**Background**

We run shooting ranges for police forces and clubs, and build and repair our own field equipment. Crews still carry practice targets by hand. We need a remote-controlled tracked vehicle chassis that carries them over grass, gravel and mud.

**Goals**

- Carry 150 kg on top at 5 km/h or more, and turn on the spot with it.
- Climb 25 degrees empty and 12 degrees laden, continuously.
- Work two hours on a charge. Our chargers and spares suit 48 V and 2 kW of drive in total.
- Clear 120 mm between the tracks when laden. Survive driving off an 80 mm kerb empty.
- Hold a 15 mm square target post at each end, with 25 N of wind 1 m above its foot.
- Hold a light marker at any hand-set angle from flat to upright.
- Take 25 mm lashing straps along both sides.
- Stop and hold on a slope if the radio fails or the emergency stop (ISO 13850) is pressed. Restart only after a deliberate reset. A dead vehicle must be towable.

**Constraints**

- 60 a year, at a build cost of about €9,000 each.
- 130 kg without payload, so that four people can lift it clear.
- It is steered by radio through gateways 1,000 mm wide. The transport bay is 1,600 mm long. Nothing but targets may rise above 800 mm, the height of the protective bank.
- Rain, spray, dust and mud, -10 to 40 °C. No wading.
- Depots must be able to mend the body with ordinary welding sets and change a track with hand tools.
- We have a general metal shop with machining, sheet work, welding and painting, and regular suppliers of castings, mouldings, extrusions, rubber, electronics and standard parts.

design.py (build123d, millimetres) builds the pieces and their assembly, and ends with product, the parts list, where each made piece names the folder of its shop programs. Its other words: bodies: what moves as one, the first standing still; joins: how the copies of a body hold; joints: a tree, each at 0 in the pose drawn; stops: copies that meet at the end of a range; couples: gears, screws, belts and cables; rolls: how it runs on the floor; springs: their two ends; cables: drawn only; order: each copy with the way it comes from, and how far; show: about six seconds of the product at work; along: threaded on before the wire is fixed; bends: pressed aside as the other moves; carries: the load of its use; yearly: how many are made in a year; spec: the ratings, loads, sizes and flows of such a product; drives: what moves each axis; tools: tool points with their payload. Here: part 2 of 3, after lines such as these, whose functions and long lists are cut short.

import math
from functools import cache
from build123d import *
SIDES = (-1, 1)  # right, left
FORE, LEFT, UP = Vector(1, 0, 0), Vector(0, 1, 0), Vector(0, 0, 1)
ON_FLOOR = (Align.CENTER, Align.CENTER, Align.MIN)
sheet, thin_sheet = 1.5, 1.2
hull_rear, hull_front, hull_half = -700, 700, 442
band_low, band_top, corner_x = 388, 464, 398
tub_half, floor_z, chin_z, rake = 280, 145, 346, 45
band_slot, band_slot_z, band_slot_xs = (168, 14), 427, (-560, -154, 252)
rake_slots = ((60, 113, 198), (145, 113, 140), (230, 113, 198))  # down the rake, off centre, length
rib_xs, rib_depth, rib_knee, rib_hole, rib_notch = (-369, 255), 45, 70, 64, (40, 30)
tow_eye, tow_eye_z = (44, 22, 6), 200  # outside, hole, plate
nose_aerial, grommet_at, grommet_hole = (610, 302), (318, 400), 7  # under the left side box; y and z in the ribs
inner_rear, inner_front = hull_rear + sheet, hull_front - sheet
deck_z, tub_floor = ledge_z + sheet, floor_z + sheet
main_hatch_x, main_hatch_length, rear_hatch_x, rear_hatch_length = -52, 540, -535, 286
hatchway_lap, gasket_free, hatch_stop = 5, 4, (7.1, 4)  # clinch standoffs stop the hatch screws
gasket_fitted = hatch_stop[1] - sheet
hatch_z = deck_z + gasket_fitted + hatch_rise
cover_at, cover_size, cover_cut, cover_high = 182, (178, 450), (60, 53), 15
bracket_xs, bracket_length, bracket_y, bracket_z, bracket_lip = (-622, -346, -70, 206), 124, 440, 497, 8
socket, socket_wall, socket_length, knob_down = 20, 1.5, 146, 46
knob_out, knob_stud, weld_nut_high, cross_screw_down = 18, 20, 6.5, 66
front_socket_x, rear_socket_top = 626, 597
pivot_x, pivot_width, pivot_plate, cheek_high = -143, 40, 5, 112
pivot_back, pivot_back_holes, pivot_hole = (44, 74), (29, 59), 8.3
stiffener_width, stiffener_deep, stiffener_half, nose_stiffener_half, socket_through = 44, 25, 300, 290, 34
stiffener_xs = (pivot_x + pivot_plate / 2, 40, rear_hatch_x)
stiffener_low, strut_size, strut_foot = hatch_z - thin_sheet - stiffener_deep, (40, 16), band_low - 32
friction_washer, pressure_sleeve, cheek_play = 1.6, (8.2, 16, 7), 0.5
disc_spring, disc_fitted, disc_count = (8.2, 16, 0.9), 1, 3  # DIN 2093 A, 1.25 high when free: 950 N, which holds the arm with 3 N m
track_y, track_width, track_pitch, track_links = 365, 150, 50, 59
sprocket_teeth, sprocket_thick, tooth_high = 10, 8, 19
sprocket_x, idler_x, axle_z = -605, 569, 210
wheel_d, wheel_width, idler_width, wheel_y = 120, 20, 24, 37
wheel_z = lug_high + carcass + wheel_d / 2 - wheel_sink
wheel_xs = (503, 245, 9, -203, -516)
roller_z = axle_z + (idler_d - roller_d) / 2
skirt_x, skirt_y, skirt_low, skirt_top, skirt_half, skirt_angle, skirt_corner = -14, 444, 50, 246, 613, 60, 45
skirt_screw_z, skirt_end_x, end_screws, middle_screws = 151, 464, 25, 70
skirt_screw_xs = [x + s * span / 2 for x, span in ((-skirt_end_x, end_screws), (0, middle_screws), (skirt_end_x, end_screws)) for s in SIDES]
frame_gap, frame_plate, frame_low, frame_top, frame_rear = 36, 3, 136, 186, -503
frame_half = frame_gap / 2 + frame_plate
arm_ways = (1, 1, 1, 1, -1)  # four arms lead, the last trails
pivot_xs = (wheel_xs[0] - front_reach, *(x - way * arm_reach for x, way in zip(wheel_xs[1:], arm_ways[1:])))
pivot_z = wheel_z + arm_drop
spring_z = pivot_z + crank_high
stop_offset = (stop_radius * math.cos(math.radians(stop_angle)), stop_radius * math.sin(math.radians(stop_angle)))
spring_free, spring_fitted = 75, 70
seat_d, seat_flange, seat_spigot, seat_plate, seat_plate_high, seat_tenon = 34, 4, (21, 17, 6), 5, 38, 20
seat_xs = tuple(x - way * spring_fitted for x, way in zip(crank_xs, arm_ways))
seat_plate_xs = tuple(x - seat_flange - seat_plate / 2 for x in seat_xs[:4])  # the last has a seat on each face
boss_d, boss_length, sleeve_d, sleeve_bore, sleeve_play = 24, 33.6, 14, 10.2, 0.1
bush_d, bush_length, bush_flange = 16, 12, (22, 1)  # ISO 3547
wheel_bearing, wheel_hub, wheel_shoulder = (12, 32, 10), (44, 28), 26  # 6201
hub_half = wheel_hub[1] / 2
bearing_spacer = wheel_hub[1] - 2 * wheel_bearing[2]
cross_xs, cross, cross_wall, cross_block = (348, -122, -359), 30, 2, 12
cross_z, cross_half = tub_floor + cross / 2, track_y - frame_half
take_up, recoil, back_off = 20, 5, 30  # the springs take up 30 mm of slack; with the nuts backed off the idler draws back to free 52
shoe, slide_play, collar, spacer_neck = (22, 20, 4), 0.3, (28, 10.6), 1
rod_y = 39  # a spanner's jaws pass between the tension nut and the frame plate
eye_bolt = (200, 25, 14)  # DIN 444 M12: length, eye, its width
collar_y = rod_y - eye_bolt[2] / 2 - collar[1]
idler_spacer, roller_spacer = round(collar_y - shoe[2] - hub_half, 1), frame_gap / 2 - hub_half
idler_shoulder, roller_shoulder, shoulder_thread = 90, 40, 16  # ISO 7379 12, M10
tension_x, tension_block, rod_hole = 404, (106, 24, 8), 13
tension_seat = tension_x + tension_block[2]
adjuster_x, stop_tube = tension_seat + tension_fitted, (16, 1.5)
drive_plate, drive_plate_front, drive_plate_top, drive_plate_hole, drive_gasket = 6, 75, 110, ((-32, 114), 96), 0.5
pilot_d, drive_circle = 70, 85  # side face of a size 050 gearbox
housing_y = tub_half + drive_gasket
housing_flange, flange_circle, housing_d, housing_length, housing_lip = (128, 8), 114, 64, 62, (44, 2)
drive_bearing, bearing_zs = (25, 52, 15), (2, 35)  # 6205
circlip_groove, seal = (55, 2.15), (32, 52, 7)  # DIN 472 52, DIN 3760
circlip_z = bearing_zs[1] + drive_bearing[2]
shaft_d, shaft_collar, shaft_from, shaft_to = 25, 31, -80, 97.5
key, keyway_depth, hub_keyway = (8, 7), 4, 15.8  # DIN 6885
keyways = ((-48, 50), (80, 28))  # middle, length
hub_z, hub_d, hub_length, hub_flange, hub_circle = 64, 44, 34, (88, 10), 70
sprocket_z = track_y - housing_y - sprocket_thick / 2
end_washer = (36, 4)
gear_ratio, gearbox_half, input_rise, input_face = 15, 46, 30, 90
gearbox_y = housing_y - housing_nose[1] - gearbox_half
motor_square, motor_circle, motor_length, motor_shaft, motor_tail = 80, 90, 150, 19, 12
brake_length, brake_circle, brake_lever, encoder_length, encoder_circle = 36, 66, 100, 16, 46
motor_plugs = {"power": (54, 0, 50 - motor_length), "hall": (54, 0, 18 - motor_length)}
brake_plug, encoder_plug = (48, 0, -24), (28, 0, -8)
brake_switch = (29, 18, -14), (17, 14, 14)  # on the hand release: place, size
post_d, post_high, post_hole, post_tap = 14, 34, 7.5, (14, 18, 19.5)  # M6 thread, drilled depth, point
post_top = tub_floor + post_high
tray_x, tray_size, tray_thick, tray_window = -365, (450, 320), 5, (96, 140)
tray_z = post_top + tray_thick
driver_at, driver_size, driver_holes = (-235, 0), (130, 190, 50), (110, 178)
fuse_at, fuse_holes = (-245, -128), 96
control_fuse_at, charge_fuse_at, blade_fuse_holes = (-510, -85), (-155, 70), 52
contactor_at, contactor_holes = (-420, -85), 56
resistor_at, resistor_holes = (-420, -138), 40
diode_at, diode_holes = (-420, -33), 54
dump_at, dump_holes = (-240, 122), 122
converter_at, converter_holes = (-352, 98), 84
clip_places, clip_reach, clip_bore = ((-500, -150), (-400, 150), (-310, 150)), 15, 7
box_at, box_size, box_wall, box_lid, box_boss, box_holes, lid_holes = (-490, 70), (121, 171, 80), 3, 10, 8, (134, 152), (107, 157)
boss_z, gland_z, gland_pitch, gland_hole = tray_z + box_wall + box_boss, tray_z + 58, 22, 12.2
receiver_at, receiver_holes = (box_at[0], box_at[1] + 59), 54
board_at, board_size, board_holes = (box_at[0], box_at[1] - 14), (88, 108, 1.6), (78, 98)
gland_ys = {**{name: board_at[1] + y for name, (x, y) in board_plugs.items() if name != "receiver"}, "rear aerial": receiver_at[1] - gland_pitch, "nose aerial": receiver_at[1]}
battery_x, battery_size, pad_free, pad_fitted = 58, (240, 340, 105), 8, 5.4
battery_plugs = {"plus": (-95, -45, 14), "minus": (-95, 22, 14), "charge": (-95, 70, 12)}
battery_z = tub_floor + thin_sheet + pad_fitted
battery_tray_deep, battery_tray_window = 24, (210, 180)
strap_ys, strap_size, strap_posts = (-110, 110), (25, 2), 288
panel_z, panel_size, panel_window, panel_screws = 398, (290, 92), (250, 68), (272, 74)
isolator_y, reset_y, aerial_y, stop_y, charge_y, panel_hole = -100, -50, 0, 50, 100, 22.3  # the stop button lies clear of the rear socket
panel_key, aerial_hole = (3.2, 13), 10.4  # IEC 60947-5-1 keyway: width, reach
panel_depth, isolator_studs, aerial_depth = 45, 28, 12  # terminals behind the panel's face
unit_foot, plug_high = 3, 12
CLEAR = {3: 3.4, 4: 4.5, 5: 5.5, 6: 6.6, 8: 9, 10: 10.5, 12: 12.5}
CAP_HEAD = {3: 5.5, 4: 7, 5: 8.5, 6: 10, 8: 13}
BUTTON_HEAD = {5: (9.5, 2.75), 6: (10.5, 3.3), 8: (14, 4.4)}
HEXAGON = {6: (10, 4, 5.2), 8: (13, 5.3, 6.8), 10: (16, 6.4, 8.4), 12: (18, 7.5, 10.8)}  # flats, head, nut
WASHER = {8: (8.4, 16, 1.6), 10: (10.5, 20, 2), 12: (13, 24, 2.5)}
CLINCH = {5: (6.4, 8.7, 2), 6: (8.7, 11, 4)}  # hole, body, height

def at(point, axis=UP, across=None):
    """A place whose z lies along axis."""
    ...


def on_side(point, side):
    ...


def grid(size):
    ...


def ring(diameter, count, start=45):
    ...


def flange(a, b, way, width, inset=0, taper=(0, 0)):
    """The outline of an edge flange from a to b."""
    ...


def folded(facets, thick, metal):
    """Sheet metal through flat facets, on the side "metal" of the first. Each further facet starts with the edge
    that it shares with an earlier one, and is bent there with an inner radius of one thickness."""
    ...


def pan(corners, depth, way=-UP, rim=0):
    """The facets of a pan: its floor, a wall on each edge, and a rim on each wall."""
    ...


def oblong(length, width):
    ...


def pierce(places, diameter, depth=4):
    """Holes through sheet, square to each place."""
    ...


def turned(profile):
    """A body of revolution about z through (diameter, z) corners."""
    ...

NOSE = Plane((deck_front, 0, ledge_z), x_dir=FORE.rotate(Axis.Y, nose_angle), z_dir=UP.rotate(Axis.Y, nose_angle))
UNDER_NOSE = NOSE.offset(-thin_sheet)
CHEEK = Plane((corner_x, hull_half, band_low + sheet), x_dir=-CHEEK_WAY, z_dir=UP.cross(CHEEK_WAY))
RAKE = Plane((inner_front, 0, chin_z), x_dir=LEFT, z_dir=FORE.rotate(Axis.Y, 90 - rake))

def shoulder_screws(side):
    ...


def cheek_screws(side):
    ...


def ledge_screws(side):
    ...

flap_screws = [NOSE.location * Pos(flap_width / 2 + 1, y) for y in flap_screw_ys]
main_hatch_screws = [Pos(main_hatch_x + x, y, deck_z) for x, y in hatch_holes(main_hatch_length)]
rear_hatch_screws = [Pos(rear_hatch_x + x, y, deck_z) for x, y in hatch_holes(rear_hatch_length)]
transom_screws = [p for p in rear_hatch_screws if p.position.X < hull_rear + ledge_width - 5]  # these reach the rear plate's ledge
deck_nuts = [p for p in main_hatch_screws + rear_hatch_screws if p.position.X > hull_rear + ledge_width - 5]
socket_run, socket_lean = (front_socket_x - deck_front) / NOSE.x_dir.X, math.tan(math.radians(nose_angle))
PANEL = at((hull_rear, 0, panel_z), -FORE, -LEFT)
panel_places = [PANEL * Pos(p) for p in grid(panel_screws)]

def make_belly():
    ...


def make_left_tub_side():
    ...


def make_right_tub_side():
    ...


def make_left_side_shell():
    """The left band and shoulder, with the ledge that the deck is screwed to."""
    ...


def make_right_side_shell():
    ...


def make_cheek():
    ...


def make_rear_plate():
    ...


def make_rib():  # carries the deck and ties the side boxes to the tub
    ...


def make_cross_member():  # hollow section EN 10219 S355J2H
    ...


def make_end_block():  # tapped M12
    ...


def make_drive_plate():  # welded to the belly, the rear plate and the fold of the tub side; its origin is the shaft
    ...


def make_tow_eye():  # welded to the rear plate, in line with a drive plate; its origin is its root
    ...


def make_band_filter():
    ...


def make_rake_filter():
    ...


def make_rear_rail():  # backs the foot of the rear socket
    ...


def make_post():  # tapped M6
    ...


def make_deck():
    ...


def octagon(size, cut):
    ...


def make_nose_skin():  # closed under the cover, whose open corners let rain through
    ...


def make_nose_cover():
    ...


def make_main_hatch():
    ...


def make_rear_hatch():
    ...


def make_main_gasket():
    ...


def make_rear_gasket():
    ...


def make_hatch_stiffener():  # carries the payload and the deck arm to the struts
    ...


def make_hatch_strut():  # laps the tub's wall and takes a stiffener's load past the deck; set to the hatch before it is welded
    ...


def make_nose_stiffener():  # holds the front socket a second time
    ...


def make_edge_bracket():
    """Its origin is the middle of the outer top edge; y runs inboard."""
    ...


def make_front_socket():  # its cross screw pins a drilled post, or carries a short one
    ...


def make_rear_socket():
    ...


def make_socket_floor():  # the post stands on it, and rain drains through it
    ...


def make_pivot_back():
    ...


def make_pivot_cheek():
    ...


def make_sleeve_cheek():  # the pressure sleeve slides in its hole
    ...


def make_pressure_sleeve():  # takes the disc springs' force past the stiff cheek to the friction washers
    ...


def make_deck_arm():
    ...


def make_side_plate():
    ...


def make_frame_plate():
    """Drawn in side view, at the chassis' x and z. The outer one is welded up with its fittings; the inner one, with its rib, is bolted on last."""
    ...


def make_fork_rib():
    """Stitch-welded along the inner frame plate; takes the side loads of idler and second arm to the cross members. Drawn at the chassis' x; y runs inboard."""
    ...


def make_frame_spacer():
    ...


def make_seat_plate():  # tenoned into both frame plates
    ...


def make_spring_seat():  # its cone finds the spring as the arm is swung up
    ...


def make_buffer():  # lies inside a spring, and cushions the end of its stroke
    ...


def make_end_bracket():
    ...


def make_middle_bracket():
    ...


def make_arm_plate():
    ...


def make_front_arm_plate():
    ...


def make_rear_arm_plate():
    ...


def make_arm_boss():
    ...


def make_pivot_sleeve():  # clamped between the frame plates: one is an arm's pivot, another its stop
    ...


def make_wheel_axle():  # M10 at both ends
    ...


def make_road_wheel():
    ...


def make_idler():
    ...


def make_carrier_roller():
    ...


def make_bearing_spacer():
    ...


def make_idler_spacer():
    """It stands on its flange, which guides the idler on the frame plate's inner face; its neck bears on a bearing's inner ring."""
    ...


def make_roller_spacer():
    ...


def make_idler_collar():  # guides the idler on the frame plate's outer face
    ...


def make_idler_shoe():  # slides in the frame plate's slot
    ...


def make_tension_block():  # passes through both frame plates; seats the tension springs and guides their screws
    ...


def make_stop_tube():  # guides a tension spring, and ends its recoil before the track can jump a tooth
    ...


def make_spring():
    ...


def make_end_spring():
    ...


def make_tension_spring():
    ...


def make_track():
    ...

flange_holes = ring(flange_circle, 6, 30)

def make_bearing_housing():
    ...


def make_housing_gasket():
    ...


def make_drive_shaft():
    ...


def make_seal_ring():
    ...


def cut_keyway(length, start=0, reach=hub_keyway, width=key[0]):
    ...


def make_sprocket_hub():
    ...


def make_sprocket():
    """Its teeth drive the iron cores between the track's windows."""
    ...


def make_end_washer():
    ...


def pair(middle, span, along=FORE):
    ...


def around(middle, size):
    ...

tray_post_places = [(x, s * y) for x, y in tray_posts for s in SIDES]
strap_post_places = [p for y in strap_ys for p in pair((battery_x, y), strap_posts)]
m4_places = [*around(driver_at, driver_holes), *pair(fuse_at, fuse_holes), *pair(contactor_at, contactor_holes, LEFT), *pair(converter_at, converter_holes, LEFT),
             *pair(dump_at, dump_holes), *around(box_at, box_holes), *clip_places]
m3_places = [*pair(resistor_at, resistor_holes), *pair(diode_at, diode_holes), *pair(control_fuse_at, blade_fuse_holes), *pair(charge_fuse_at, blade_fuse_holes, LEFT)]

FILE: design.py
board_screw_places, receiver_screw_places = around(board_at, board_holes), pair(receiver_at, receiver_holes)
boss_places = [(x - box_at[0], y - box_at[1]) for x, y in board_screw_places + receiver_screw_places]
gland_ways = {name: -1 if name in ("panel", "rear aerial", "nose aerial") else 1 for name in gland_ys}  # rear or front wall of the control box
gland_places = [at((box_at[0] + way * box_size[0] / 2, gland_ys[name], gland_z), FORE * way) for name, way in gland_ways.items()]


def make_equipment_plate():
    """Spreads the heat of the driver and the braking resistor; tapped M3 and M4."""
    with BuildPart() as part:
        with BuildSketch():
            RectangleRounded(*tray_size, 8)
            with Locations((box_at[0] - tray_x, box_at[1])):
                RectangleRounded(*tray_window, 8, mode=Mode.SUBTRACT)
            for places, d in ((tray_post_places, post_hole), (m4_places, 4), (m3_places, 3)):
                with Locations(*[(x - tray_x, y) for x, y in places]):
                    Circle(d / 2, mode=Mode.SUBTRACT)
        extrude(amount=tray_thick)
    return part.part


def make_battery_tray():
    with BuildPart() as part:
        add(folded(pan(oblong(battery_size[0] + 4, battery_size[1] + 4), battery_tray_deep, UP), thin_sheet, UP))
        with BuildSketch():
            RectangleRounded(*battery_tray_window, 10)
        extrude(amount=thin_sheet, mode=Mode.SUBTRACT)
    return part.part


def make_battery_pad():
    with BuildPart() as part:
        Box(battery_size[0] - 6, strap_size[0], pad_free, align=ON_FLOOR)
    return part.part


def make_battery_strap():
    (width, thick), span, high = strap_size, battery_size[0] + 2, battery_z + battery_size[2] - post_top
    top = [(x, y, high) for x, y in oblong(span, width)]
    legs = [flange(top[1], top[2], -UP, high), flange(top[3], top[0], -UP, high)]
    feet = [flange(leg[3], leg[2], FORE * leg[0].X, (strap_posts - span) / 2 + 10) for leg in legs]
    with BuildPart() as part:
        add(folded([top, *legs, *feet], thick, UP))
        pierce([Pos(s * strap_posts / 2, 0) for s in SIDES], post_hole)
    return part.part


def make_switch_panel():
    switches = [(-y, 0) for y in (isolator_y, reset_y, stop_y, charge_y)]
    with BuildPart() as part:
        with BuildSketch():
            RectangleRounded(*panel_size, 6)
            for places, d in ((grid(panel_screws), CLEAR[5]), (switches, panel_hole), ([(-aerial_y, 0)], aerial_hole)):
                with Locations(*places):
                    Circle(d / 2, mode=Mode.SUBTRACT)
            with Locations(*switches):
                Rectangle(*panel_key, align=(Align.CENTER, Align.MIN), mode=Mode.SUBTRACT)
        extrude(amount=sheet)
    return part.part


def make_stop_board():
    with BuildPart() as part:
        Box(*board_size, align=ON_FLOOR)
        with Locations(*grid(board_holes)):
            Hole(3.2 / 2)
    return part.part


# ---------------------------------------------------------------- bought parts
def shank(d, length):
    return [(0, -length), (d * 0.8, -length), (d, d * 0.1 - length), (d, 0)]


def hexagon(flats, high, start=0):
    with BuildPart() as part:
        with BuildSketch(Plane.XY.offset(start)):
            RegularPolygon(flats / 2, 6, major_radius=False)
        extrude(amount=high)
        edge = flats * 0.06
        add(turned([(0, start), (flats, start), (flats * 1.2, start + edge), (flats * 1.2, start + high - edge), (flats, start + high), (0, start + high)]), mode=Mode.INTERSECT)
    return part.part


def make_socket_screw(d, length, button=False):
    across, high = BUTTON_HEAD[d] if button else (CAP_HEAD[d], d)
    crown = [(across, 0.15 * high), (0.82 * across, 0.62 * high), (0.48 * across, high)] if button else [(across, 0.9 * high), (0.9 * across, high)]
    with BuildPart() as part:
        add(turned([*shank(d, length), (across, 0), *crown, (0, high)]))
        with BuildSketch(Plane.XY.offset(high)):
            RegularPolygon(d * (0.3 if button else 0.4), 6, major_radius=False)
        extrude(amount=-0.55 * high, mode=Mode.SUBTRACT)
    return part.part


def make_bolt(d, length):
    with BuildPart() as part:
        add(turned([*shank(d, length), (0, 0)]))
        add(hexagon(*HEXAGON[d][:2]))
    return part.part


def make_shoulder_screw(length):
    """ISO 7379: a ground shank of 12 f9, with M10 beyond it."""
    with BuildPart() as part:
        add(turned([*[(d, z - length) for d, z in shank(10, shoulder_thread)], (11.4, -length), (11.97, 0.3 - length), (11.97, 0), (18, 0), (18, 8), (16, 9), (0, 9)]))
        with BuildSketch(Plane.XY.offset(9)):
            RegularPolygon(3, 6, major_radius=False)
        extrude(amount=-5, mode=Mode.SUBTRACT)
    return part.part


def make_eye_bolt():
    """Its origin is the eye, whose axis is x."""
    length, eye, width = eye_bolt
    with BuildPart() as part:
        add(turned([*shank(12, length), (0, 0)]))
        with BuildSketch(Plane.YZ):
            Circle(eye / 2)
        extrude(amount=width / 2, both=True)
        with Locations(Plane.YZ):
            Hole(12.04 / 2)
    return part.part


def make_nut(d, high=None, flats=None, insert=False):
    flats, high = flats or HEXAGON[d][0], high or HEXAGON[d][2]
    with BuildPart() as part:
        add(hexagon(flats, high))
        if insert:
            add(turned([(0, high), (0.94 * flats, high), (0.8 * flats, high + 0.3 * d), (0, high + 0.3 * d)]))
        Hole(d / 2)
    return part.part


def make_ring(bore, outer, width):
    with BuildPart() as part:
        Cylinder(outer / 2, width, align=ON_FLOOR)
        Hole(bore / 2)
    return part.part


def make_clinch_nut(d):
    hole, body, high = CLINCH[d]
    with BuildPart() as part:
        add(turned([(d, -0.9), (hole, -0.9), (hole, 0), (body, 0), (body, high), (d, high)]))
    return part.part


def make_pivot_bush():
    """It hangs from its flange, which takes the arm's side thrust."""
    (flange_d, thick), outer = bush_flange, bush_d + 0.04
    with BuildPart() as part:
        add(turned([(sleeve_d, thick - 0.4), (sleeve_d + 0.8, thick), (flange_d, thick), (flange_d, 0), (outer, 0),
                    (outer, thick + 0.5 - bush_length), (outer - 0.6, thick - bush_length), (sleeve_d, thick - bush_length)]))
    return part.part


def make_disc_spring():
    bore, outer, thick = disc_spring
    with BuildPart() as part:
        add(turned([(outer, 0), (outer, thick), (bore, disc_fitted), (bore, disc_fitted - thick)]))
    return part.part


def make_bearing(bore, outer, width):
    """Inner and outer ring."""
    parting = bore + 0.32 * (outer - bore)
    return make_ring(bore, parting, width), make_ring(parting + 0.6, outer, width)


def make_circlip(bore, groove_d, thick):
    with BuildPart() as part:
        add(make_ring(bore, groove_d, thick))
        cut_keyway(thick, reach=groove_d, width=groove_d / 4)
    return part.part


def make_lip_seal():
    bore, outer, width = seal[0], seal[1] + 0.2, seal[2]
    with BuildPart() as part:
        add(turned([(outer, 0), (outer, width), (bore + 1, width), (bore - 0.6, 2), (bore + 3, 0.5), (bore + 4, width - 2), (outer - 4, width - 2), (outer - 4, 0)]))
    return part.part


def make_key(length):
    with BuildPart() as part:
        with BuildSketch(Plane.YZ):
            SlotOverall(length, key[0], rotation=90)
        extrude(amount=key[1])
    return part.part


def make_knob():
    with BuildPart() as part:
        with BuildSketch(Plane.XY.offset(10)) as star:
            Circle(16.5)
            with PolarLocations(18.5, 7):
                Circle(5, mode=Mode.SUBTRACT)
            fillet(star.vertices(), 2.5)
        extrude(amount=10)
        add(turned([*shank(8, knob_stud), (14, 0), (16, 10), (0, 10)]))
    return part.part


INPUT = Plane((input_face, 0, input_rise), x_dir=UP, z_dir=-FORE)  # the gearbox's motor flange
OUTPUT = Plane.XZ.rotated((0, -90, 0))


def make_gearbox_case():
    with BuildPart() as part:
        with BuildSketch(Plane.XZ):
            with Locations((0, 10)):
                RectangleRounded(116, 132, 24)
        extrude(amount=gearbox_half - 3, both=True)
        with Locations(OUTPUT):
            Cylinder(55, 2 * gearbox_half)
            Cylinder(pilot_d / 2 - 0.015, 2 * gearbox_half + 5)  # h8
        with Locations(INPUT):
            Box(motor_square, motor_square, 14, align=ON_FLOOR)
            Cylinder(34, 40, align=ON_FLOOR)
            Cylinder(pilot_d / 2, 3.5, align=ON_FLOOR, mode=Mode.SUBTRACT)
            Cylinder(15, 45, align=ON_FLOOR, mode=Mode.SUBTRACT)
            Cylinder(8, 82, align=ON_FLOOR, mode=Mode.SUBTRACT)
            with Locations(*ring(motor_circle, 4)):
                Cylinder(3, 14, align=ON_FLOOR, mode=Mode.SUBTRACT)
        with Locations(OUTPUT):
            Hole(20)
            Cylinder(40, 44.4, mode=Mode.SUBTRACT)
            with Locations(*[(x, y, s * gearbox_half) for s in SIDES for x, y in ring(drive_circle, 4)]):
                Cylinder(4, 32, mode=Mode.SUBTRACT)
    return part.part


def make_gearbox_output():
    """Hollow shaft and crown wheel."""
    with BuildPart() as part:
        Cylinder(19.95, 2 * gearbox_half)
        with Locations((0, 0, 8)):
            Cylinder(38, 14, align=ON_FLOOR)
        with Locations((0, 0, -22)):
            Cylinder(22, 8, align=ON_FLOOR)
        Hole(shaft_d / 2)
        cut_keyway(2 * gearbox_half, -gearbox_half)
    return part.part


def make_gearbox_input():
    """Hollow shaft and pinion."""
    with BuildPart() as part:
        add(turned([(motor_shaft, 4), (29.9, 4), (29.9, 44.9), (14, 44.9), (14, 80), (0, 80), (0, 40), (motor_shaft, 40)]))
        cut_keyway(36, 4, 12.3, 6)
    return part.part


def make_motor():
    """Its shaft points along z, its plugs along x."""
    with BuildPart() as part:
        with BuildSketch():
            RectangleRounded(motor_square, motor_square, 4)
        extrude(amount=-10)
        with BuildSketch():
            Polygon(*octagon((motor_square, motor_square), (25, 25)), align=None)
        extrude(amount=-motor_length)
        Cylinder(pilot_d / 2, 3, align=ON_FLOOR)
        for point, d in zip(motor_plugs.values(), (24, 14)):
            with Locations(at(point, -FORE)):
                Cylinder(d / 2, 16, align=ON_FLOOR)
        with Locations(*ring(motor_circle, 4)):
            Hole(CLEAR[6] / 2)
        add(turned([(0, 3), (20, 3), (20, -20), (44, -20), (44, -130), (12.1, -130), (12.1, -motor_length), (0, -motor_length)]), mode=Mode.SUBTRACT)
        with Locations(*[(x, y, -motor_length) for x, y in ring(brake_circle, 3, 60)]):
            Cylinder(2, 12, align=ON_FLOOR, mode=Mode.SUBTRACT)
    return part.part


def make_motor_rotor():
    end = -motor_length - brake_length - encoder_length + 4
    with BuildPart() as part:
        add(turned([(0, 35), (motor_shaft - 1, 35), (motor_shaft, 34.5), (motor_shaft, 4), (19.9, 4), (19.9, -20.1), (43, -20.1), (43, -129.9), (motor_tail, -129.9), (motor_tail, end), (0, end)]))
        with Locations((9, 0, 20)):
            Box(6, 6, 25)
        with Locations((5, 0, end)):
            Box(2, motor_tail, -motor_length - end, align=(Align.MIN, Align.CENTER, Align.MIN), mode=Mode.SUBTRACT)
    return part.part


def make_tail_disc(diameter, start, thick):
    """The brake's lining or the encoder's code wheel, on the flat of the motor's tail."""
    with BuildPart() as part:
        with BuildSketch(Plane.XY.offset(start)):
            Circle(motor_tail / 2)
            with Locations((5, 0)):
                Rectangle(2, motor_tail, align=(Align.MIN, Align.CENTER), mode=Mode.SUBTRACT)
        bore = extrude(amount=-thick, mode=Mode.PRIVATE)
        add(turned([(0, start), (diameter, start), (diameter, start - thick), (0, start - thick)]))
        add(bore, mode=Mode.SUBTRACT)
    return part.part


def make_brake():
    with BuildPart() as part:
        add(turned([(14, 0), (78, 0), (78, -brake_length), (14, -brake_length), (14, -11.1), (57, -11.1), (57, -4.9), (14, -4.9)]))
        with Locations(at(brake_plug, -FORE)):
            Cylinder(6, 12, align=ON_FLOOR)
        with BuildSketch(Plane.XY.offset(-14)):  # the hand release's stirrup and lever, drawn fast on the case
            Circle(43)
            Circle(38, mode=Mode.SUBTRACT)
            split(bisect_by=Plane.YZ.offset(-6))
        extrude(amount=8)
        with Locations(at((brake_lever, 0, -10), -FORE)):
            Cylinder(3.5, brake_lever - 41, align=ON_FLOOR)
            Sphere(8)
        with Locations(brake_switch[0]):  # the stirrup opens it when latched
            Box(*brake_switch[1], align=(Align.MIN, Align.CENTER, Align.MAX))
        with Locations(*ring(brake_circle, 3, 60)):
            Hole(CLEAR[4] / 2)
        with Locations(*[(x, y, -brake_length) for x, y in ring(encoder_circle, 2, 90)]):
            Cylinder(1.5, 8, align=ON_FLOOR, mode=Mode.SUBTRACT)
    return part.part


def make_encoder():
    with BuildPart() as part:
        with BuildSketch():
            SlotOverall(encoder_circle + 8, 12, rotation=90)
        extrude(amount=-3)
        add(turned([(0, 0), (38, 0), (38, -encoder_length), (0, -encoder_length)]))
        with Locations(at(encoder_plug, -FORE)):
            Cylinder(5, 10, align=ON_FLOOR)
        add(turned([(0, 0), (14, 0), (14, -3.9), (31, -3.9), (31, -10.1), (14, -10.1), (14, -13), (0, -13)]), mode=Mode.SUBTRACT)
        with Locations(*ring(encoder_circle, 2, 90)):
            Hole(CLEAR[3] / 2)
    return part.part


def make_unit(size, foot, holes, screw, plugs):
    """A boxed unit on a foot plate, with its terminals and keyed sockets (x, y, diameter) on top."""
    with BuildPart() as part:
        with BuildSketch():
            RectangleRounded(*foot, 3)
            with Locations(*holes):
                Circle(CLEAR[screw] / 2, mode=Mode.SUBTRACT)
        extrude(amount=unit_foot)
        with BuildSketch():
            RectangleRounded(*size[:2], 2)
        extrude(amount=size[2])
        for x, y, d in plugs.values():
            with Locations((x, y, size[2])):
                Cylinder(d / 2, plug_high, align=ON_FLOOR)
    return part.part


HERE = (0, 0)
UNITS = {  # place, body, foot, holes, screw, terminals
    "driver": ((*driver_at, tray_z), (130, 166, driver_size[2]), driver_size[:2], grid(driver_holes), 4,
               {"plus": (-48, -22, 12), "minus": (48, 22, 12), "logic": (-48, 0, 6), "board": (-48, 22, 10), "dump": (15, 22, 10),
                **{f"{name} {s}": (x, s * 62, d) for s in SIDES for name, x, d in (("power", -40, 24), ("hall", 0, 14), ("encoder", 35, 14))}}),
    "fuse": ((*fuse_at, tray_z), (82, 28, 24), (108, 28), pair(HERE, fuse_holes), 4, {"in": (30, 0, 12), "out": (-30, 0, 12)}),
    "control fuse": ((*control_fuse_at, tray_z), (40, 18, 22), (62, 18), pair(HERE, blade_fuse_holes), 3, {"in": (12, 0, 6), "out": (-12, 0, 6)}),
    "charge fuse": ((*charge_fuse_at, tray_z), (18, 40, 22), (18, 62), pair(HERE, blade_fuse_holes, LEFT), 3, {"socket": (0, 12, 10), "battery": (0, -12, 10)}),
    "contactor": ((*contactor_at, tray_z), (58, 42, 58), (30, 68), pair(HERE, contactor_holes, LEFT), 4, {"in": (-18, -6, 12), "out": (18, -6, 12), "coil": (0, 13, 8)}),
    "resistor": ((*resistor_at, tray_z), (28, 15, 15), (48, 15), pair(HERE, resistor_holes), 3, {"in": (-10, 0, 4), "out": (10, 0, 4)}),
    "diode": ((*diode_at, tray_z), (46, 16, 16), (64, 16), pair(HERE, diode_holes), 3, {"cathode": (-18, 0, 8), "anode": (18, 0, 8)}),
    "dump": ((*dump_at, tray_z), (110, 40, 22), (134, 40), pair(HERE, dump_holes), 4, {"in": (40, 0, 10)}),
    "converter": ((*converter_at, tray_z), (70, 70, 30), (30, 96), pair(HERE, converter_holes, LEFT), 4, {"plus": (22, -20, 8), "minus": (22, 20, 8), "out": (-22, -20, 10)}),
    "receiver": ((*receiver_at, boss_z), (45, 28, 16), (62, 16), pair(HERE, receiver_holes), 3, {"board": (15, -7, 8), "rear aerial": (-17, -8, 4), "nose aerial": (-17, 0, 4)}),
}


def make_box_shell(high):
    """A tray of the control box's outline, with a solid post in each corner."""
    length, width, _ = box_size
    with BuildPart() as part:
        with BuildSketch():
            RectangleRounded(length, width, 5)
        extrude(amount=high)
        with BuildSketch(Plane.XY.offset(box_wall)):
            Rectangle(length - 2 * box_wall, width - 2 * box_wall)
            with Locations(*grid(lid_holes)):
                RectangleRounded(14, 14, 4, mode=Mode.SUBTRACT)
        extrude(amount=high, mode=Mode.SUBTRACT)
    return part.part


def make_control_box():
    """Sold with lugs, bosses and brass inserts; its walls are drilled for the glands."""
    high = box_size[2] - box_lid
    with BuildPart() as part:
        add(make_box_shell(high))
        with BuildSketch():
            with Locations(*grid(box_holes)):
                RectangleRounded(16, 14, 3)
                Circle(CLEAR[4] / 2, mode=Mode.SUBTRACT)
        extrude(amount=unit_foot)
        with BuildSketch(Plane.XY.offset(box_wall)):
            with Locations(*boss_places):
                Circle(4)
                Circle(3 / 2, mode=Mode.SUBTRACT)
        extrude(amount=box_boss)
        with Locations(*[(x, y, high) for x, y in grid(lid_holes)]):
            Hole(4 / 2, 12)
        pierce([Pos(*box_at, tray_z).inverse() * p for p in gland_places], gland_hole)
    return part.part


def make_box_lid():
    with BuildPart() as part:
        add(make_box_shell(box_lid))
        with Locations(*grid(lid_holes)):
            Hole(CLEAR[4] / 2)
    return part.part


def make_gland():
    with BuildPart() as part:
        add(turned([(0, -8), (12, -8), (12, 5.5), (16.8, 5.5), (16.8, 16), (12, 22), (0, 22)]))
        add(hexagon(15, 3.5))
        Hole(6.5 / 2)
    return part.part


def make_grommet():
    lip, thick = grommet_hole + 3, 2
    with BuildPart() as part:
        add(turned([(3.2, -thick), (lip - 3, -thick), (lip, 0), (grommet_hole, 0), (grommet_hole, sheet), (lip, sheet), (lip - 3, sheet + thick), (3.2, sheet + thick)]))
    return part.part


def make_battery():
    with BuildPart() as part:
        Box(*battery_size, align=ON_FLOOR)
        fillet(part.edges().filter_by(Axis.Z), 6)
        chamfer(part.edges().group_by(Axis.Z)[-1], 2)
        for x, y, d in battery_plugs.values():
            with Locations((x, y, battery_size[2])):
                Cylinder(d / 2, plug_high, align=ON_FLOOR)
    return part.part


def make_cable_clip():
    """Its origin is under its screw; the loop lies toward +y."""
    radius = clip_bore / 2 + unit_foot / 2
    with BuildPart() as part:
        with BuildSketch(Plane.YZ):
            Polygon((-6, 0), (clip_reach, 0), (clip_reach, unit_foot), (-6, unit_foot), align=None)
            with Locations((clip_reach, radius)):
                Circle(radius)
                Circle(clip_bore / 2, mode=Mode.SUBTRACT)
        extrude(amount=5, both=True)
        Hole(CLEAR[4] / 2)
    return part.part


def add_panel_key():
    Box(panel_key[0] - 0.4, panel_key[1] - 0.3, sheet, align=(Align.CENTER, Align.MIN, Align.MAX))


def make_stop_button():
    with BuildPart() as part:
        add(turned([(0, -panel_depth), (20, -panel_depth), (20, -14), (22, -14), (22, 0), (30, 0), (30, 8), (18, 8), (18, 16), (40, 18), (40, 24), (32, 29), (0, 31)]))
        add_panel_key()
    return part.part


def make_reset_button():
    with BuildPart() as part:
        add(turned([(0, -panel_depth), (20, -panel_depth), (20, -14), (22, -14), (22, 0), (30, 0), (30, 11), (25, 11), (25, 9), (0, 9)]))
        add_panel_key()
    return part.part


def make_charge_socket():
    with BuildPart() as part:
        add(turned([(0, -panel_depth), (14, -panel_depth), (20, -24), (20, -14), (22, -14), (22, 0), (30, 0), (30, 3), (26, 3), (26, 14), (23, 16), (0, 16)]))
        add_panel_key()
    return part.part


def make_isolator():
    with BuildPart() as part:
        add(turned([(0, -33), (48, -33), (48, -sheet), (22, -sheet), (22, 12), (0, 12)]))
        add_panel_key()
        with Locations((0, 0, 12)):
            Box(19, 7, 20, align=ON_FLOOR)
        with Locations(*[(s * isolator_studs / 2, 0, -panel_depth) for s in SIDES]):
            Cylinder(6, 12, align=ON_FLOOR)
    return part.part


def make_aerial():
    with BuildPart() as part:
        add(turned([(0, -aerial_depth), (10, -aerial_depth), (10, 0), (36, 0), (36, 9), (28, 14), (0, 14)]))
    return part.part


# ---------------------------------------------------------------- places
def across(x, z, side, out=0, way=1):
    """On an axis across a track frame, so far outboard of the track's middle; z points outboard, or inboard."""
    return at((x, side * (track_y + out), z), LEFT * (side * way))


def side_view(x, y, z, way=1):
    """For a piece drawn in side view."""
    return at((x, y, z), LEFT * -way, FORE * way)


def on_shaft(side, z):
    """On the drive shaft, with the keys on top."""
    return at((sprocket_x, side * (housing_y + z), axle_z), LEFT * side, UP)


def on_motor(side, z=0):
    return Pos(sprocket_x, side * gearbox_y, axle_z) * INPUT.location * Pos(0, 0, z)


def behind(place, thick):
    """The far face of a sheet, where a clinch nut sits."""
    return place * Pos(0, 0, -thick) * Rot(180, 0, 0)


def above(place, thick):
    return place * Pos(0, 0, thick)


def on_panel(y):
    return PANEL * Pos(-y, 0, sheet)


stations = [(s, x, way) for s in SIDES for x, way in zip(pivot_xs, arm_ways)]
wheel_places = [across(x, wheel_z, s, face * wheel_y, face) for s in SIDES for x in wheel_xs for face in SIDES]
idler_places, roller_places = ([across(x, z, s) for s in SIDES] for x, z in ((idler_x, axle_z), (skirt_x, roller_z)))
hub_places = wheel_places + idler_places + roller_places
bearing_places = [above(p, z) for p in hub_places for z in (-hub_half, bearing_spacer / 2)]
arm_pins = [(s, x + way * dx, pivot_z + dz) for s, x, way in stations for dx, dz in ((0, 0), stop_offset)]
axle_pins = [(s, x, z, out) for x, z, out in ((idler_x, axle_z, rod_y + eye_bolt[2] / 2), (skirt_x, roller_z, frame_half)) for s in SIDES]
mounts = [(s, x) for s in SIDES for x in cross_xs]
seat_places = [at((x, s * track_y, spring_z), FORE * way) for s in SIDES for x, way in zip(seat_xs, arm_ways)]
end_stations = [k for k in range(len(stations)) if k % 5 in (0, 4)]
middle_stations = [k for k in range(len(stations)) if k not in end_stations]
rod_ys = [s * (track_y + face * rod_y) for s in SIDES for face in SIDES]
aerial_places = [on_panel(aerial_y), at((*nose_aerial, band_low), -UP)]
lid_place = at((*box_at, tray_z + box_size[2]), -UP)
skirt_screws = [at((skirt_x + x, s * skirt_y, skirt_screw_z), LEFT * s) for s in SIDES for x in skirt_screw_xs]
shell_screws = [p for s in SIDES for p in ledge_screws(s)]
lip_places = [p for s in SIDES for p in shoulder_screws(s)] + [p for s in SIDES for p in cheek_screws(s)]
deck_pivot = Vector(pivot_x, 0, hatch_z + pivot_width / 2)
cheek_y = pivot_plate + friction_washer
sleeve_place = at(deck_pivot + LEFT * (pivot_plate / 2 + friction_washer), LEFT)
socket_places = [Pos(NOSE.origin + NOSE.x_dir * socket_run),
                 Pos(hull_rear - socket / 2, 0, rear_socket_top - socket_length) * Rot(0, 0, 180)]
cross_screw_place = socket_places[0] * at((socket / 2, 0, socket_length - cross_screw_down), FORE)
disc_places = [above(sleeve_place, pressure_sleeve[2] + (k + 0.5) * disc_fitted) * Rot(180 * (k % 2), 0, 0) * Pos(0, 0, -disc_fitted / 2) for k in range(disc_count)]
knob_places = [p * at((0, -socket / 2, socket_length - knob_down), -LEFT) for p in socket_places]


def outboard(side):
    return Rot(0, 0, 90 - 90 * side)


if __name__ == "__main__":
    tub_side, side_shell, cheek, rib, cross_member, end_block = make_left_tub_side(), make_left_side_shell(), make_cheek(), make_rib(), make_cross_member(), make_end_block()
    drive_plate_, post, edge_bracket, side_plate = make_drive_plate(), make_post(), make_edge_bracket(), make_side_plate()
    frame_plate_, frame_spacer, seat_plate_, spring_seat = make_frame_plate(), make_frame_spacer(), make_seat_plate(), make_spring_seat()
    end_bracket, middle_bracket, tension_block_ = make_end_bracket(), make_middle_bracket(), make_tension_block()
    arm_plate, arm_boss, pivot_bush, pivot_sleeve, wheel_axle = make_arm_plate(), make_arm_boss(), make_pivot_bush(), make_pivot_sleeve(), make_wheel_axle()
    front_arm_plate, stiffener_, battery_pad, hatch_standoff = make_front_arm_plate(), make_hatch_stiffener(), make_battery_pad(), make_ring(5, *hatch_stop)
    rear_arm_plate, fork_rib = make_rear_arm_plate(), make_fork_rib()

    hatch_strut, tow_eye_, socket_floor_, band_filter, rake_filter = make_hatch_strut(), make_tow_eye(), make_socket_floor(), make_band_filter(), make_rake_filter()
    road_wheel, idler, carrier_roller, track = make_road_wheel(), make_idler(), make_carrier_roller(), make_track()
    spring, end_spring, buffer_, tension_spring, stop_tube_ = make_spring(), make_end_spring(), make_buffer(), make_tension_spring(), make_stop_tube()
    bearing_spacer_, idler_spacer_, roller_spacer_, idler_shoe, idler_collar = make_bearing_spacer(), make_idler_spacer(), make_roller_spacer(), make_idler_shoe(), make_idler_collar()
    housing, housing_gasket, drive_shaft, seal_ring = make_bearing_housing(), make_housing_gasket(), make_drive_shaft(), make_seal_ring()
    sprocket_hub, sprocket, end_washer_, battery_strap = make_sprocket_hub(), make_sprocket(), make_end_washer(), make_battery_strap()
    (wheel_inner, wheel_outer), (drive_inner, drive_outer) = make_bearing(*wheel_bearing), make_bearing(*drive_bearing)
    gearbox_case, gearbox_output, gearbox_input = make_gearbox_case(), make_gearbox_output(), make_gearbox_input()
    motor, motor_rotor, brake, brake_disc, encoder, code_wheel = make_motor(), make_motor_rotor(), make_brake(), make_tail_disc(56, -5, 6), make_encoder(), make_tail_disc(30, -4, 6)
    circlip, disc_spring_, gland, gland_nut, grommet = make_circlip(46, circlip_groove[0], 2), make_disc_spring(), make_gland(), make_nut(12, 4, 15), make_grommet()
    lip_seal, long_key, short_key = make_lip_seal(), make_key(keyways[0][1]), make_key(keyways[1][1])
    m5_nut, m6_nut, m5_screw, flap_screw, hatch_screw = make_clinch_nut(5), make_clinch_nut(6), make_socket_screw(5, 8), make_socket_screw(5, 8, True), make_socket_screw(5, 10, True)
    m6_button, m6_screw, motor_screw, m4_screw, m3_screw = make_socket_screw(6, 10, True), make_socket_screw(6, 14), make_socket_screw(6, 20), make_socket_screw(4, 8), make_socket_screw(3, 8)
    brake_screw, board_screw, housing_screw, sprocket_screw = make_socket_screw(4, 45), make_socket_screw(3, 6), make_socket_screw(8, 30), make_socket_screw(8, 20)
    flange_screw, lid_screw, axle_bolt, roller_bolt = make_socket_screw(6, 16), make_socket_screw(4, 20), make_shoulder_screw(idler_shoulder), make_shoulder_screw(roller_shoulder)
    m8_bolt, m10_bolt, frame_bolt, tension_screw = make_bolt(8, 16), make_bolt(10, 55), make_bolt(12, 60), make_eye_bolt()
    m10_nut, m12_nut, weld_nut = make_nut(10, insert=True), make_nut(12, insert=True), make_nut(8, weld_nut_high, 14)
    m10_washer, m12_washer, nylon_washer, panel_nut, aerial_nut = make_ring(*WASHER[10]), make_ring(*WASHER[12]), make_ring(*WASHER[8]), make_nut(22, 6, 27), make_nut(10, 5)
    knob, aerial, cable_clip, hatch_spacer = make_knob(), make_aerial(), make_cable_clip(), make_ring(5.2, 7, gasket_fitted)
    unit = {name: Pos(place) * make_unit(*sizes) for name, (place, *sizes) in UNITS.items()}
    washer_out = frame_half + WASHER[12][2]
    assembly = Compound(children=[
        Location() * make_belly(),  # Belly-1
        Location() * make_right_tub_side(),  # Right tub side-1
        Location() * tub_side,  # Left tub side-1
        Location() * make_right_side_shell(),  # Right side shell-1
        Location() * side_shell,  # Left side shell-1
        at(on_side(CHEEK.offset(-sheet).origin, -1), -on_side(CHEEK.z_dir, -1), on_side(CHEEK.x_dir, -1)) * cheek,  # Cheek-1
        CHEEK.location * cheek,  # Cheek-2
        Location() * make_rear_plate(),  # Rear plate-1
        Pos(inner_rear, 0, rear_socket_top - socket_length + 2) * make_rear_rail(),  # Rear rail-1
        *[Pos(x, 0, 0) * rib for x in rib_xs],  # Rib
        *[side_view(x, 0, cross_z) * cross_member for x in cross_xs],  # Cross member
        *[across(x, cross_z, s, -frame_half, -1) * end_block for s, x in mounts],  # End block
        *[side_view(sprocket_x, s * (tub_half - sheet - drive_plate / 2), axle_z) * drive_plate_ for s in SIDES],  # Drive plate
        *[side_view(hull_rear, s * (tub_half - sheet - drive_plate / 2), tow_eye_z) * tow_eye_ for s in SIDES],  # Tow eye
        *[at((x, s * (tub_half - sheet), (strut_foot + stiffener_low) / 2), LEFT * -s) * hatch_strut for s in SIDES for x in stiffener_xs],  # Hatch strut
        *[at((x, s * (hull_half - sheet), band_slot_z), LEFT * -s) * band_filter for s in SIDES for x in band_slot_xs],  # Band filter
        *[behind(RAKE.location * Pos(0, -down), sheet) * rake_filter for down, _, _ in rake_slots],  # Rake filter
        *[at((x, *grommet_at), FORE) * grommet for x in rib_xs],  # Grommet
        *[Pos(x, y, tub_floor) * post for x, y in tray_post_places + strap_post_places],  # Post
        Pos(battery_x, 0, tub_floor) * make_battery_tray(),  # Battery tray-1
        *[Pos(x, s * bracket_y, bracket_z) * outboard(-s) * edge_bracket for s in SIDES for x in bracket_xs],  # Edge bracket
        Location() * make_deck(),  # Deck-1
        Location() * make_nose_skin(),  # Nose skin-1
        NOSE.location * Pos(cover_at, 0, cover_high) * make_nose_cover(),  # Nose cover-1
        Pos(main_hatch_x, 0, hatch_z) * make_main_hatch(),  # Main hatch-1
        Pos(rear_hatch_x, 0, hatch_z) * make_rear_hatch(),  # Rear hatch-1
        Pos(main_hatch_x, 0, deck_z) * make_main_gasket(),  # Main gasket-1
        Pos(rear_hatch_x, 0, deck_z) * make_rear_gasket(),  # Rear gasket-1
        *[Pos(x, 0, hatch_z - thin_sheet) * stiffener_ for x in stiffener_xs],  # Hatch stiffener
        UNDER_NOSE.location * Pos(socket_run + socket_lean * (thin_sheet + stiffener_deep / 2), 0) * make_nose_stiffener(),  # Nose stiffener-1
        socket_places[0] * make_front_socket(),  # Front socket-1
        socket_places[1] * make_rear_socket(),  # Rear socket-1
        *[p * socket_floor_ for p in (above(socket_places[0], -socket_through), socket_places[1])],  # Socket floor
        cross_screw_place * make_socket_screw(6, 25, True),  # Cross screw-1
        behind(cross_screw_place, socket) * make_nut(6, 3.2),  # Cross nut-1
        *[p * weld_nut for p in knob_places],  # Weld nut
        *[above(p, knob_out) * knob for p in knob_places],  # Knob
        at((pivot_x + pivot_width / 2, 0, hatch_z + pivot_back[1] / 2), FORE) * make_pivot_back(),  # Pivot back-1
        side_view(*(deck_pivot - LEFT * cheek_y)) * make_pivot_cheek(),  # Pivot cheek-1
        side_view(*(deck_pivot + LEFT * (cheek_y + cheek_play))) * make_sleeve_cheek(),  # Sleeve cheek-1
        side_view(*deck_pivot) * make_deck_arm(),  # Deck arm-1
        *[at(deck_pivot + LEFT * (s * pivot_plate / 2), LEFT * s) * nylon_washer for s in SIDES],  # Friction washer
        at(deck_pivot - LEFT * (cheek_y + pivot_plate / 2), -LEFT) * make_socket_screw(8, 35, True),  # Pivot screw-1
        sleeve_place * make_pressure_sleeve(),  # Pressure sleeve-1
        *[p * disc_spring_ for p in disc_places],  # Disc spring
        above(sleeve_place, pressure_sleeve[2] + disc_count * disc_fitted) * make_nut(8, insert=True),  # Pivot nut-1
        *[behind(p, sheet) * m5_nut for p in shell_screws + lip_places + panel_places],  # Clinch nut
        *[behind(p, 2 * sheet) * m5_nut for p in transom_screws],  # Clinch nut
        *[behind(p, thin_sheet) * m5_nut for p in flap_screws],  # Clinch nut
        *[above(p, -sheet) * hatch_standoff for p in deck_nuts],  # Hatch standoff
        *[p * hatch_spacer for p in transom_screws],  # Hatch spacer
        *[above(p, sheet) * m5_screw for p in shell_screws + panel_places],  # Skin screw
        *[above(p, thin_sheet) * m5_screw for p in lip_places],  # Skin screw
        *[above(p, sheet) * flap_screw for p in flap_screws],  # Flap screw
        *[above(p, gasket_fitted + thin_sheet) * hatch_screw for p in main_hatch_screws + rear_hatch_screws],  # Hatch screw
        *[side_view(0, s * track_y + face * (frame_half - frame_plate / 2), 0) * frame_plate_ for s in SIDES for face in (-s, s)],  # Frame plate
        *[at((0, s * cross_half, frame_top - frame_plate / 2), UP * -s) * fork_rib for s in SIDES],  # Fork rib
        *[across(x, cross_z, s) * frame_spacer for s, x in mounts],  # Frame spacer
        *[at((x, s * track_y, spring_z), FORE) * seat_plate_ for s in SIDES for x in seat_plate_xs],  # Seat plate
        *[behind(p, -spring_fitted) * spring_seat for p in seat_places],  # Spring seat
        *[p * spring_seat for p in seat_places],  # Spring seat
        *[Pos(skirt_x + end * skirt_end_x, s * (track_y + frame_half), frame_top) * outboard(s) * end_bracket for s in SIDES for end in SIDES],  # End bracket
        *[Pos(skirt_x, s * (track_y + frame_half), frame_top) * outboard(s) * middle_bracket for s in SIDES],  # Middle bracket
        *[at((tension_x, s * track_y, axle_z), FORE) * tension_block_ for s in SIDES],  # Tension block
        *[across(x, cross_z, s, frame_half) * m12_washer for s, x in mounts],  # Frame washer
        *[across(x, cross_z, s, washer_out) * frame_bolt for s, x in mounts],  # Frame bolt
        *[side_view(pivot_xs[0], s * track_y, pivot_z) * front_arm_plate for s in SIDES],  # Front arm plate
        *[side_view(x, s * track_y, pivot_z, way) * arm_plate for s, x, way in stations if x in pivot_xs[2:-1]],  # Arm plate
        *[side_view(x, s * track_y, pivot_z, way) * rear_arm_plate for s, x, way in stations if x in (pivot_xs[1], pivot_xs[-1])],  # Rear arm plate
        *[across(x, pivot_z, s) * arm_boss for s, x, way in stations],  # Arm boss
        *[across(x, pivot_z, s, face * boss_length / 2, face) * pivot_bush for s, x, way in stations for face in SIDES],  # Pivot bush
        *[across(x, z, s) * pivot_sleeve for s, x, z in arm_pins],  # Pivot sleeve
        *[across(x, wheel_z, s) * wheel_axle for s in SIDES for x in wheel_xs],  # Wheel axle
        *[across(x, z, s, frame_half) * m10_bolt for s, x, z in arm_pins],  # Arm bolt
        *[across(x, z, s, -frame_half, -1) * m10_nut for s, x, z in arm_pins],  # Arm nut
        *[seat_places[k] * spring for k in middle_stations],  # Spring
        *[seat_places[k] * end_spring for k in end_stations],  # End spring
        *[above(p, seat_spigot[2]) * buffer_ for p in seat_places],  # Buffer
        *[p * road_wheel for p in wheel_places],  # Road wheel
        *[above(p, hub_half) * m10_nut for p in wheel_places],  # Wheel nut
        *[p * idler for p in idler_places],  # Idler
        *[p * carrier_roller for p in roller_places],  # Carrier roller
        *[p * wheel_inner for p in bearing_places],  # Wheel bearing inner
        *[p * wheel_outer for p in bearing_places],  # Wheel bearing outer
        *[above(p, -bearing_spacer / 2) * bearing_spacer_ for p in hub_places],  # Bearing spacer
        *[across(idler_x, axle_z, s, face * (hub_half + idler_spacer), -face) * idler_spacer_ for s in SIDES for face in SIDES],  # Idler spacer
        *[across(skirt_x, roller_z, s, face * hub_half, face) * roller_spacer_ for s in SIDES for face in SIDES],  # Roller spacer
        *[across(idler_x, axle_z, s, face * (collar_y - shoe[2]), face) * idler_shoe for s in SIDES for face in SIDES],  # Idler shoe
        *[across(idler_x, axle_z, s, face * collar_y, face) * idler_collar for s in SIDES for face in SIDES],  # Idler collar
        *[across(x, z, s, -out, -1) * axle_bolt for s, x, z, out in axle_pins[:2]],  # Axle bolt
        *[across(x, z, s, -out, -1) * roller_bolt for s, x, z, out in axle_pins[2:]],  # Roller bolt
        *[across(x, z, s, out) * m10_washer for s, x, z, out in axle_pins],  # Axle washer
        *[across(x, z, s, out + WASHER[10][2]) * m10_nut for s, x, z, out in axle_pins],  # Axle nut
        *[at((idler_x, y, axle_z), FORE) * tension_screw for y in rod_ys],  # Tension screw
        *[at((tension_seat, y, axle_z), FORE) * tension_spring for y in rod_ys],  # Tension spring
        *[at((tension_seat + recoil, y, axle_z), FORE) * stop_tube_ for y in rod_ys],  # Stop tube
        *[at((adjuster_x, y, axle_z), FORE) * m12_washer for y in rod_ys],  # Tension washer
        *[at((adjuster_x + WASHER[12][2], y, axle_z), FORE) * m12_nut for y in rod_ys],  # Tension nut
        *[at((tension_x - take_up, y, axle_z), -FORE) * m12_nut for y in rod_ys],  # Tail nut
        *[Pos(0, s * track_y, 0) * track for s in SIDES],  # Track
        *[side_view(skirt_x, s * (skirt_y + sheet / 2), 0) * side_plate for s in SIDES],  # Side plate
        *[behind(p, frame_plate) * m6_nut for p in skirt_screws],  # Side plate nut
        *[above(p, sheet) * m6_button for p in skirt_screws],  # Side plate screw
        *[on_shaft(s, 0) * housing for s in SIDES],  # Bearing housing
        *[on_shaft(s, -drive_gasket) * housing_gasket for s in SIDES],  # Housing gasket
        *[on_shaft(s, housing_flange[1]) * Pos(p) * housing_screw for s in SIDES for p in ring(drive_circle, 4)],  # Housing screw
        *[on_shaft(s, housing_flange[1]) * Pos(p) * flange_screw for s in SIDES for p in flange_holes],  # Flange screw
        *[on_shaft(s, 0) * drive_shaft for s in SIDES],  # Drive shaft
        *[on_shaft(s, z) * drive_inner for s in SIDES for z in bearing_zs],  # Drive bearing inner
        *[on_shaft(s, z) * drive_outer for s in SIDES for z in bearing_zs],  # Drive bearing outer
        *[on_shaft(s, circlip_z) * circlip for s in SIDES],  # Circlip
        *[on_shaft(s, housing_length - seal[2] - 1) * lip_seal for s in SIDES],  # Lip seal
        *[on_shaft(s, circlip_z) * seal_ring for s in SIDES],  # Seal ring
        *[on_shaft(s, keyways[0][0]) * Pos(shaft_d / 2 - keyway_depth, 0) * long_key for s in SIDES],  # Gearbox key
        *[on_shaft(s, keyways[1][0]) * Pos(shaft_d / 2 - keyway_depth, 0) * short_key for s in SIDES],  # Hub key
        *[on_shaft(s, hub_z) * sprocket_hub for s in SIDES],  # Sprocket hub
        *[on_shaft(s, sprocket_z) * sprocket for s in SIDES],  # Sprocket
        *[on_shaft(s, sprocket_z + sprocket_thick) * Pos(p) * sprocket_screw for s in SIDES for p in ring(hub_circle, 4)],  # Sprocket screw
        *[on_shaft(s, hub_z + hub_length) * end_washer_ for s in SIDES],  # End washer
        *[on_shaft(s, hub_z + hub_length + end_washer[1]) * m8_bolt for s in SIDES],  # Shaft bolt
        *[Pos(sprocket_x, s * gearbox_y, axle_z) * gearbox_case for s in SIDES],  # Gearbox case
        *[on_shaft(s, gearbox_y - housing_y) * gearbox_output for s in SIDES],  # Gearbox output
        *[on_motor(s) * gearbox_input for s in SIDES],  # Gearbox input
        *[on_motor(s) * motor for s in SIDES],  # Motor
        *[on_motor(s) * motor_rotor for s in SIDES],  # Motor rotor
        *[behind(on_motor(s) * Pos(p), 10) * motor_screw for s in SIDES for p in ring(motor_circle, 4)],  # Motor screw
        *[on_motor(s, -motor_length) * brake for s in SIDES],  # Brake
        *[on_motor(s, -motor_length) * brake_disc for s in SIDES],  # Brake disc
        *[behind(on_motor(s, -motor_length) * Pos(p), brake_length) * brake_screw for s in SIDES for p in ring(brake_circle, 3, 60)],  # Brake screw
        *[on_motor(s, -motor_length - brake_length) * encoder for s in SIDES],  # Encoder
        *[on_motor(s, -motor_length - brake_length) * code_wheel for s in SIDES],  # Code wheel
        *[behind(on_motor(s, -motor_length - brake_length) * Pos(p), 3) * m3_screw for s in SIDES for p in ring(encoder_circle, 2, 90)],  # Small screw
        Pos(tray_x, 0, post_top) * make_equipment_plate(),  # Equipment plate-1
        *[Pos(x, y, tray_z) * m6_screw for x, y in tray_post_places],  # Post screw
        *[Pos(x, y, post_top + strap_size[1]) * m6_screw for x, y in strap_post_places],  # Post screw
        unit["driver"],  # Motor driver-1
        unit["fuse"],  # Fuse holder-1
        unit["control fuse"],  # Control fuse-1
        unit["charge fuse"],  # Charge fuse-1
        unit["contactor"],  # Contactor-1
        unit["diode"],  # Bypass diode-1
        unit["dump"],  # Braking resistor-1
        unit["resistor"],  # Precharge resistor-1
        unit["converter"],  # Converter-1
        unit["receiver"],  # Receiver-1
        *[Pos(x, y, tray_z) * outboard(math.copysign(1, y)) * cable_clip for x, y in clip_places],  # Cable clip
        *[Pos(x, y, tray_z + unit_foot) * m4_screw for x, y in m4_places],  # Unit screw
        *[Pos(x, y, tray_z + unit_foot) * m3_screw for x, y in m3_places],  # Small screw
        *[Pos(x, y, boss_z + unit_foot) * m3_screw for x, y in receiver_screw_places],  # Small screw
        Pos(*box_at, tray_z) * make_control_box(),  # Control box-1
        lid_place * make_box_lid(),  # Box lid-1
        *[behind(lid_place * Pos(p), 0) * lid_screw for p in grid(lid_holes)],  # Lid screw
        *[p * gland for p in gland_places],  # Gland
        *[behind(p, box_wall) * gland_nut for p in gland_places],  # Gland nut
        Pos(*board_at, boss_z) * make_stop_board(),  # Stop board-1
        *[Pos(x, y, boss_z + board_size[2]) * board_screw for x, y in board_screw_places],  # Board screw
        *[Pos(battery_x, y, tub_floor + thin_sheet) * battery_pad for y in strap_ys],  # Battery pad
        Pos(battery_x, 0, battery_z) * make_battery(),  # Battery-1
        *[Pos(battery_x, y, post_top) * battery_strap for y in strap_ys],  # Battery strap
        PANEL * make_switch_panel(),  # Switch panel-1
        on_panel(stop_y) * make_stop_button(),  # Stop button-1
        on_panel(reset_y) * make_reset_button(),  # Reset button-1
        on_panel(charge_y) * make_charge_socket(),  # Charge socket-1
        on_panel(isolator_y) * make_isolator(),  # Isolator-1
        *[p * panel_nut for p in (*(behind(on_panel(y), sheet) for y in (stop_y, reset_y, charge_y)), on_panel(isolator_y))],  # Panel nut
        *[p * aerial for p in aerial_places],  # Aerial
        *[behind(p, sheet) * aerial_nut for p in aerial_places],  # Aerial nut
    ])


# ---------------------------------------------------------------- the product
SAND, BLACK, ZINC = "#cfc68f paint", "black paint", "zinc steel"
S235, S355, DC01, C45, FREE_CUTTING = "mild steel S235", "structural steel S355", "steel DC01", "steel C45", "free-cutting steel 11SMnPb30"
NAMES = {-1: "right", 1: "left"}


def made(material, finish, *names, **more):
    return {name: {"folder": name.lower().replace(" ", "_"), "material": material, "finish": finish, **more} for name in names}


def bought(what, finish, material, grams, threads=None, **more):
    return {"bought": what, "finish": finish, "material": material, "grams": grams, **({"threads": threads} if threads else {}), **more}


def thread(d, pitch, start, end, male=False):
    return {"male": male, "d": d, "pitch": pitch, "from": list(start), "to": list(end)}


def some(name, first, count=1):
    """So many copies of a piece, counted from 0."""
    return [f"{name}-{first + k + 1}" for k in range(count)]


def one(name, index):
    return f"{name}-{index + 1}"


GEARBOX, MOTOR = "hypoid gearbox, size 050, 15:1, hollow shaft 25", "brushless motor 48 V 1000 W 3000 rpm with Hall sensors and thermistor, flange 80"
BRAKE, ENCODER = "spring-applied brake 24 V 11 W 6 N m with latching hand release and a switch that opens when it is latched", "incremental encoder 5 V 1024 lines, hollow shaft 12"
pieces = {
    **made(S235, SAND, "Belly", "Right tub side", "Left tub side", "Right side shell", "Left side shell", "Cheek", "Rear plate", "Rear rail", "Rib"),
    **made(S355, SAND, "Cross member"),
    **made(S235, SAND, "End block", "Drive plate", "Post", "Deck", "Front socket", "Rear socket", "Socket floor", "Switch panel"),
    **made(DC01, SAND, "Battery tray", "Edge bracket", "Nose skin", "Nose cover", "Main hatch", "Rear hatch", "Hatch stiffener", "Hatch strut", "Nose stiffener"),
    **made(S355, SAND, "Pivot back", "Pivot cheek", "Sleeve cheek", "Deck arm", "Side plate", "Tow eye"),
    **made("foam", "black rubber", "Main gasket", "Rear gasket", "Battery pad", "Band filter", "Rake filter"),
    **made(S355, BLACK, "Frame plate", "Front arm plate", "Arm plate", "Wheel axle", "Tension block"),
    **made(S235, BLACK, "Frame spacer", "Seat plate", "Spring seat", "End bracket", "Middle bracket", "Arm boss"),
    **made(S235, ZINC, "End washer", "Battery strap"),
    **made(FREE_CUTTING, ZINC, "Bearing spacer", "Idler spacer", "Roller spacer", "Idler collar", "Pressure sleeve"),
    **made("phosphor bronze", "bronze", "Idler shoe"),
    **made("spring steel", "#b3161c paint", "Spring", "End spring"),
    **made("spring steel", BLACK, "Tension spring"),
    **made("TPU", "black rubber", "Buffer"),
    **made("acetal (POM)", "black plastic", "Road wheel", "Idler", "Carrier roller"),
    **made("aluminium 6063-T6", "aluminium", "Stop tube"),
    **made("aluminium 6061-T6", "black anodised aluminium", "Bearing housing"),
    **made("aluminium 5052-H32", "aluminium", "Equipment plate"),
    **made("card", "card", "Housing gasket"),
    **made(C45, "blackened steel", "Drive shaft"),
    **made(C45, ZINC, "Sprocket hub"),
    **made("stainless steel 304", "stainless steel", "Seal ring", "Pivot sleeve"),
    **made("wear steel 450 HB", BLACK, "Sprocket"),
    **made("FR4", "green", "Stop board"),
    **made(S355, BLACK, "Rear arm plate", "Fork rib"),
    "Track": bought("rubber track 150 x 50 x 59 with iron cores and steel cords", "#2a2b2e rubber", "rubber", 10500),
    "Knob": bought("star knob 32 with stud M8 x 20", "black plastic", "PA6-GF30", 18, [thread(8, 1.25, (0, 0, 0), (0, 0, -knob_stud), True)]),
    "Weld nut": bought("weld nut DIN 929 M8", SAND, S235, 6, [thread(8, 1.25, (0, 0, 0), (0, 0, weld_nut_high))]),
    # Each bearing is one unit with two rubber seals (2RS); its inner and outer rings are listed apart, without balls and seals
    **{name: {"bought": size} for name, size in {
        "Friction washer": "NYLON M8", "Cross nut": "ISO4035 M6", "Hatch standoff": "STANDOFF M5x4",
        "Pivot nut": "ISO7040 M8", "Clinch nut": "CLINCH M5", "Frame bolt": "ISO4017 M12x60", "Frame washer": "ISO7089 M12", "Arm bolt": "ISO4017 M10x55",
        "Arm nut": "ISO7040 M10", "Wheel nut": "ISO7040 M10", "Wheel bearing inner": "BEARING 6201", "Wheel bearing outer": "BEARING 6201",
        "Tension washer": "ISO7089 M12", "Tension nut": "ISO7040 M12", "Tail nut": "ISO7040 M12",
        "Side plate nut": "CLINCH M6", "Drive bearing inner": "BEARING 6205", "Drive bearing outer": "BEARING 6205",
        "Shaft bolt": "ISO4017 M8x16", "Motor screw": "ISO4762 M6x20", "Brake screw": "ISO4762 M4x45", "Small screw": "ISO4762 M3x8",
        "Post screw": "ISO4762 M6x14", "Unit screw": "ISO4762 M4x8", "Board screw": "ISO4762 M3x6", "Lid screw": "ISO4762 M4x20", "Aerial nut": "ISO4035 M10x1"}.items()},
    **{name: {"bought": size, "finish": ZINC} for name, size in {
        "Housing screw": "ISO4762 M8x30", "Flange screw": "ISO4762 M6x16", "Sprocket screw": "ISO4762 M8x20", "Cross screw": "ISO7380 M6x25",
        "Axle washer": "ISO7089 M10", "Axle nut": "ISO7040 M10"}.items()},
    **{name: {"bought": size, "finish": SAND} for name, size in {
        "Pivot screw": "ISO7380 M8x35", "Skin screw": "ISO4762 M5x8", "Flap screw": "ISO7380 M5x8", "Hatch screw": "ISO7380 M5x10", "Side plate screw": "ISO7380 M6x10"}.items()},
    "Hatch spacer": bought("spacer ring M5, 7 x 2.5", ZINC, FREE_CUTTING, 0.3),
    "Circlip": bought("circlip DIN 472 52 x 2", "blackened steel", "spring steel", 8, flexible=True),
    **{name: bought(f"shoulder screw ISO 7379 12 x {length}", ZINC, "alloy steel 42CrMo4", grams, [thread(10, 1.5, (0, 0, -length), (0, 0, -length - shoulder_thread), True)])
       for name, length, grams in (("Axle bolt", idler_shoulder, 104), ("Roller bolt", roller_shoulder, 60))},
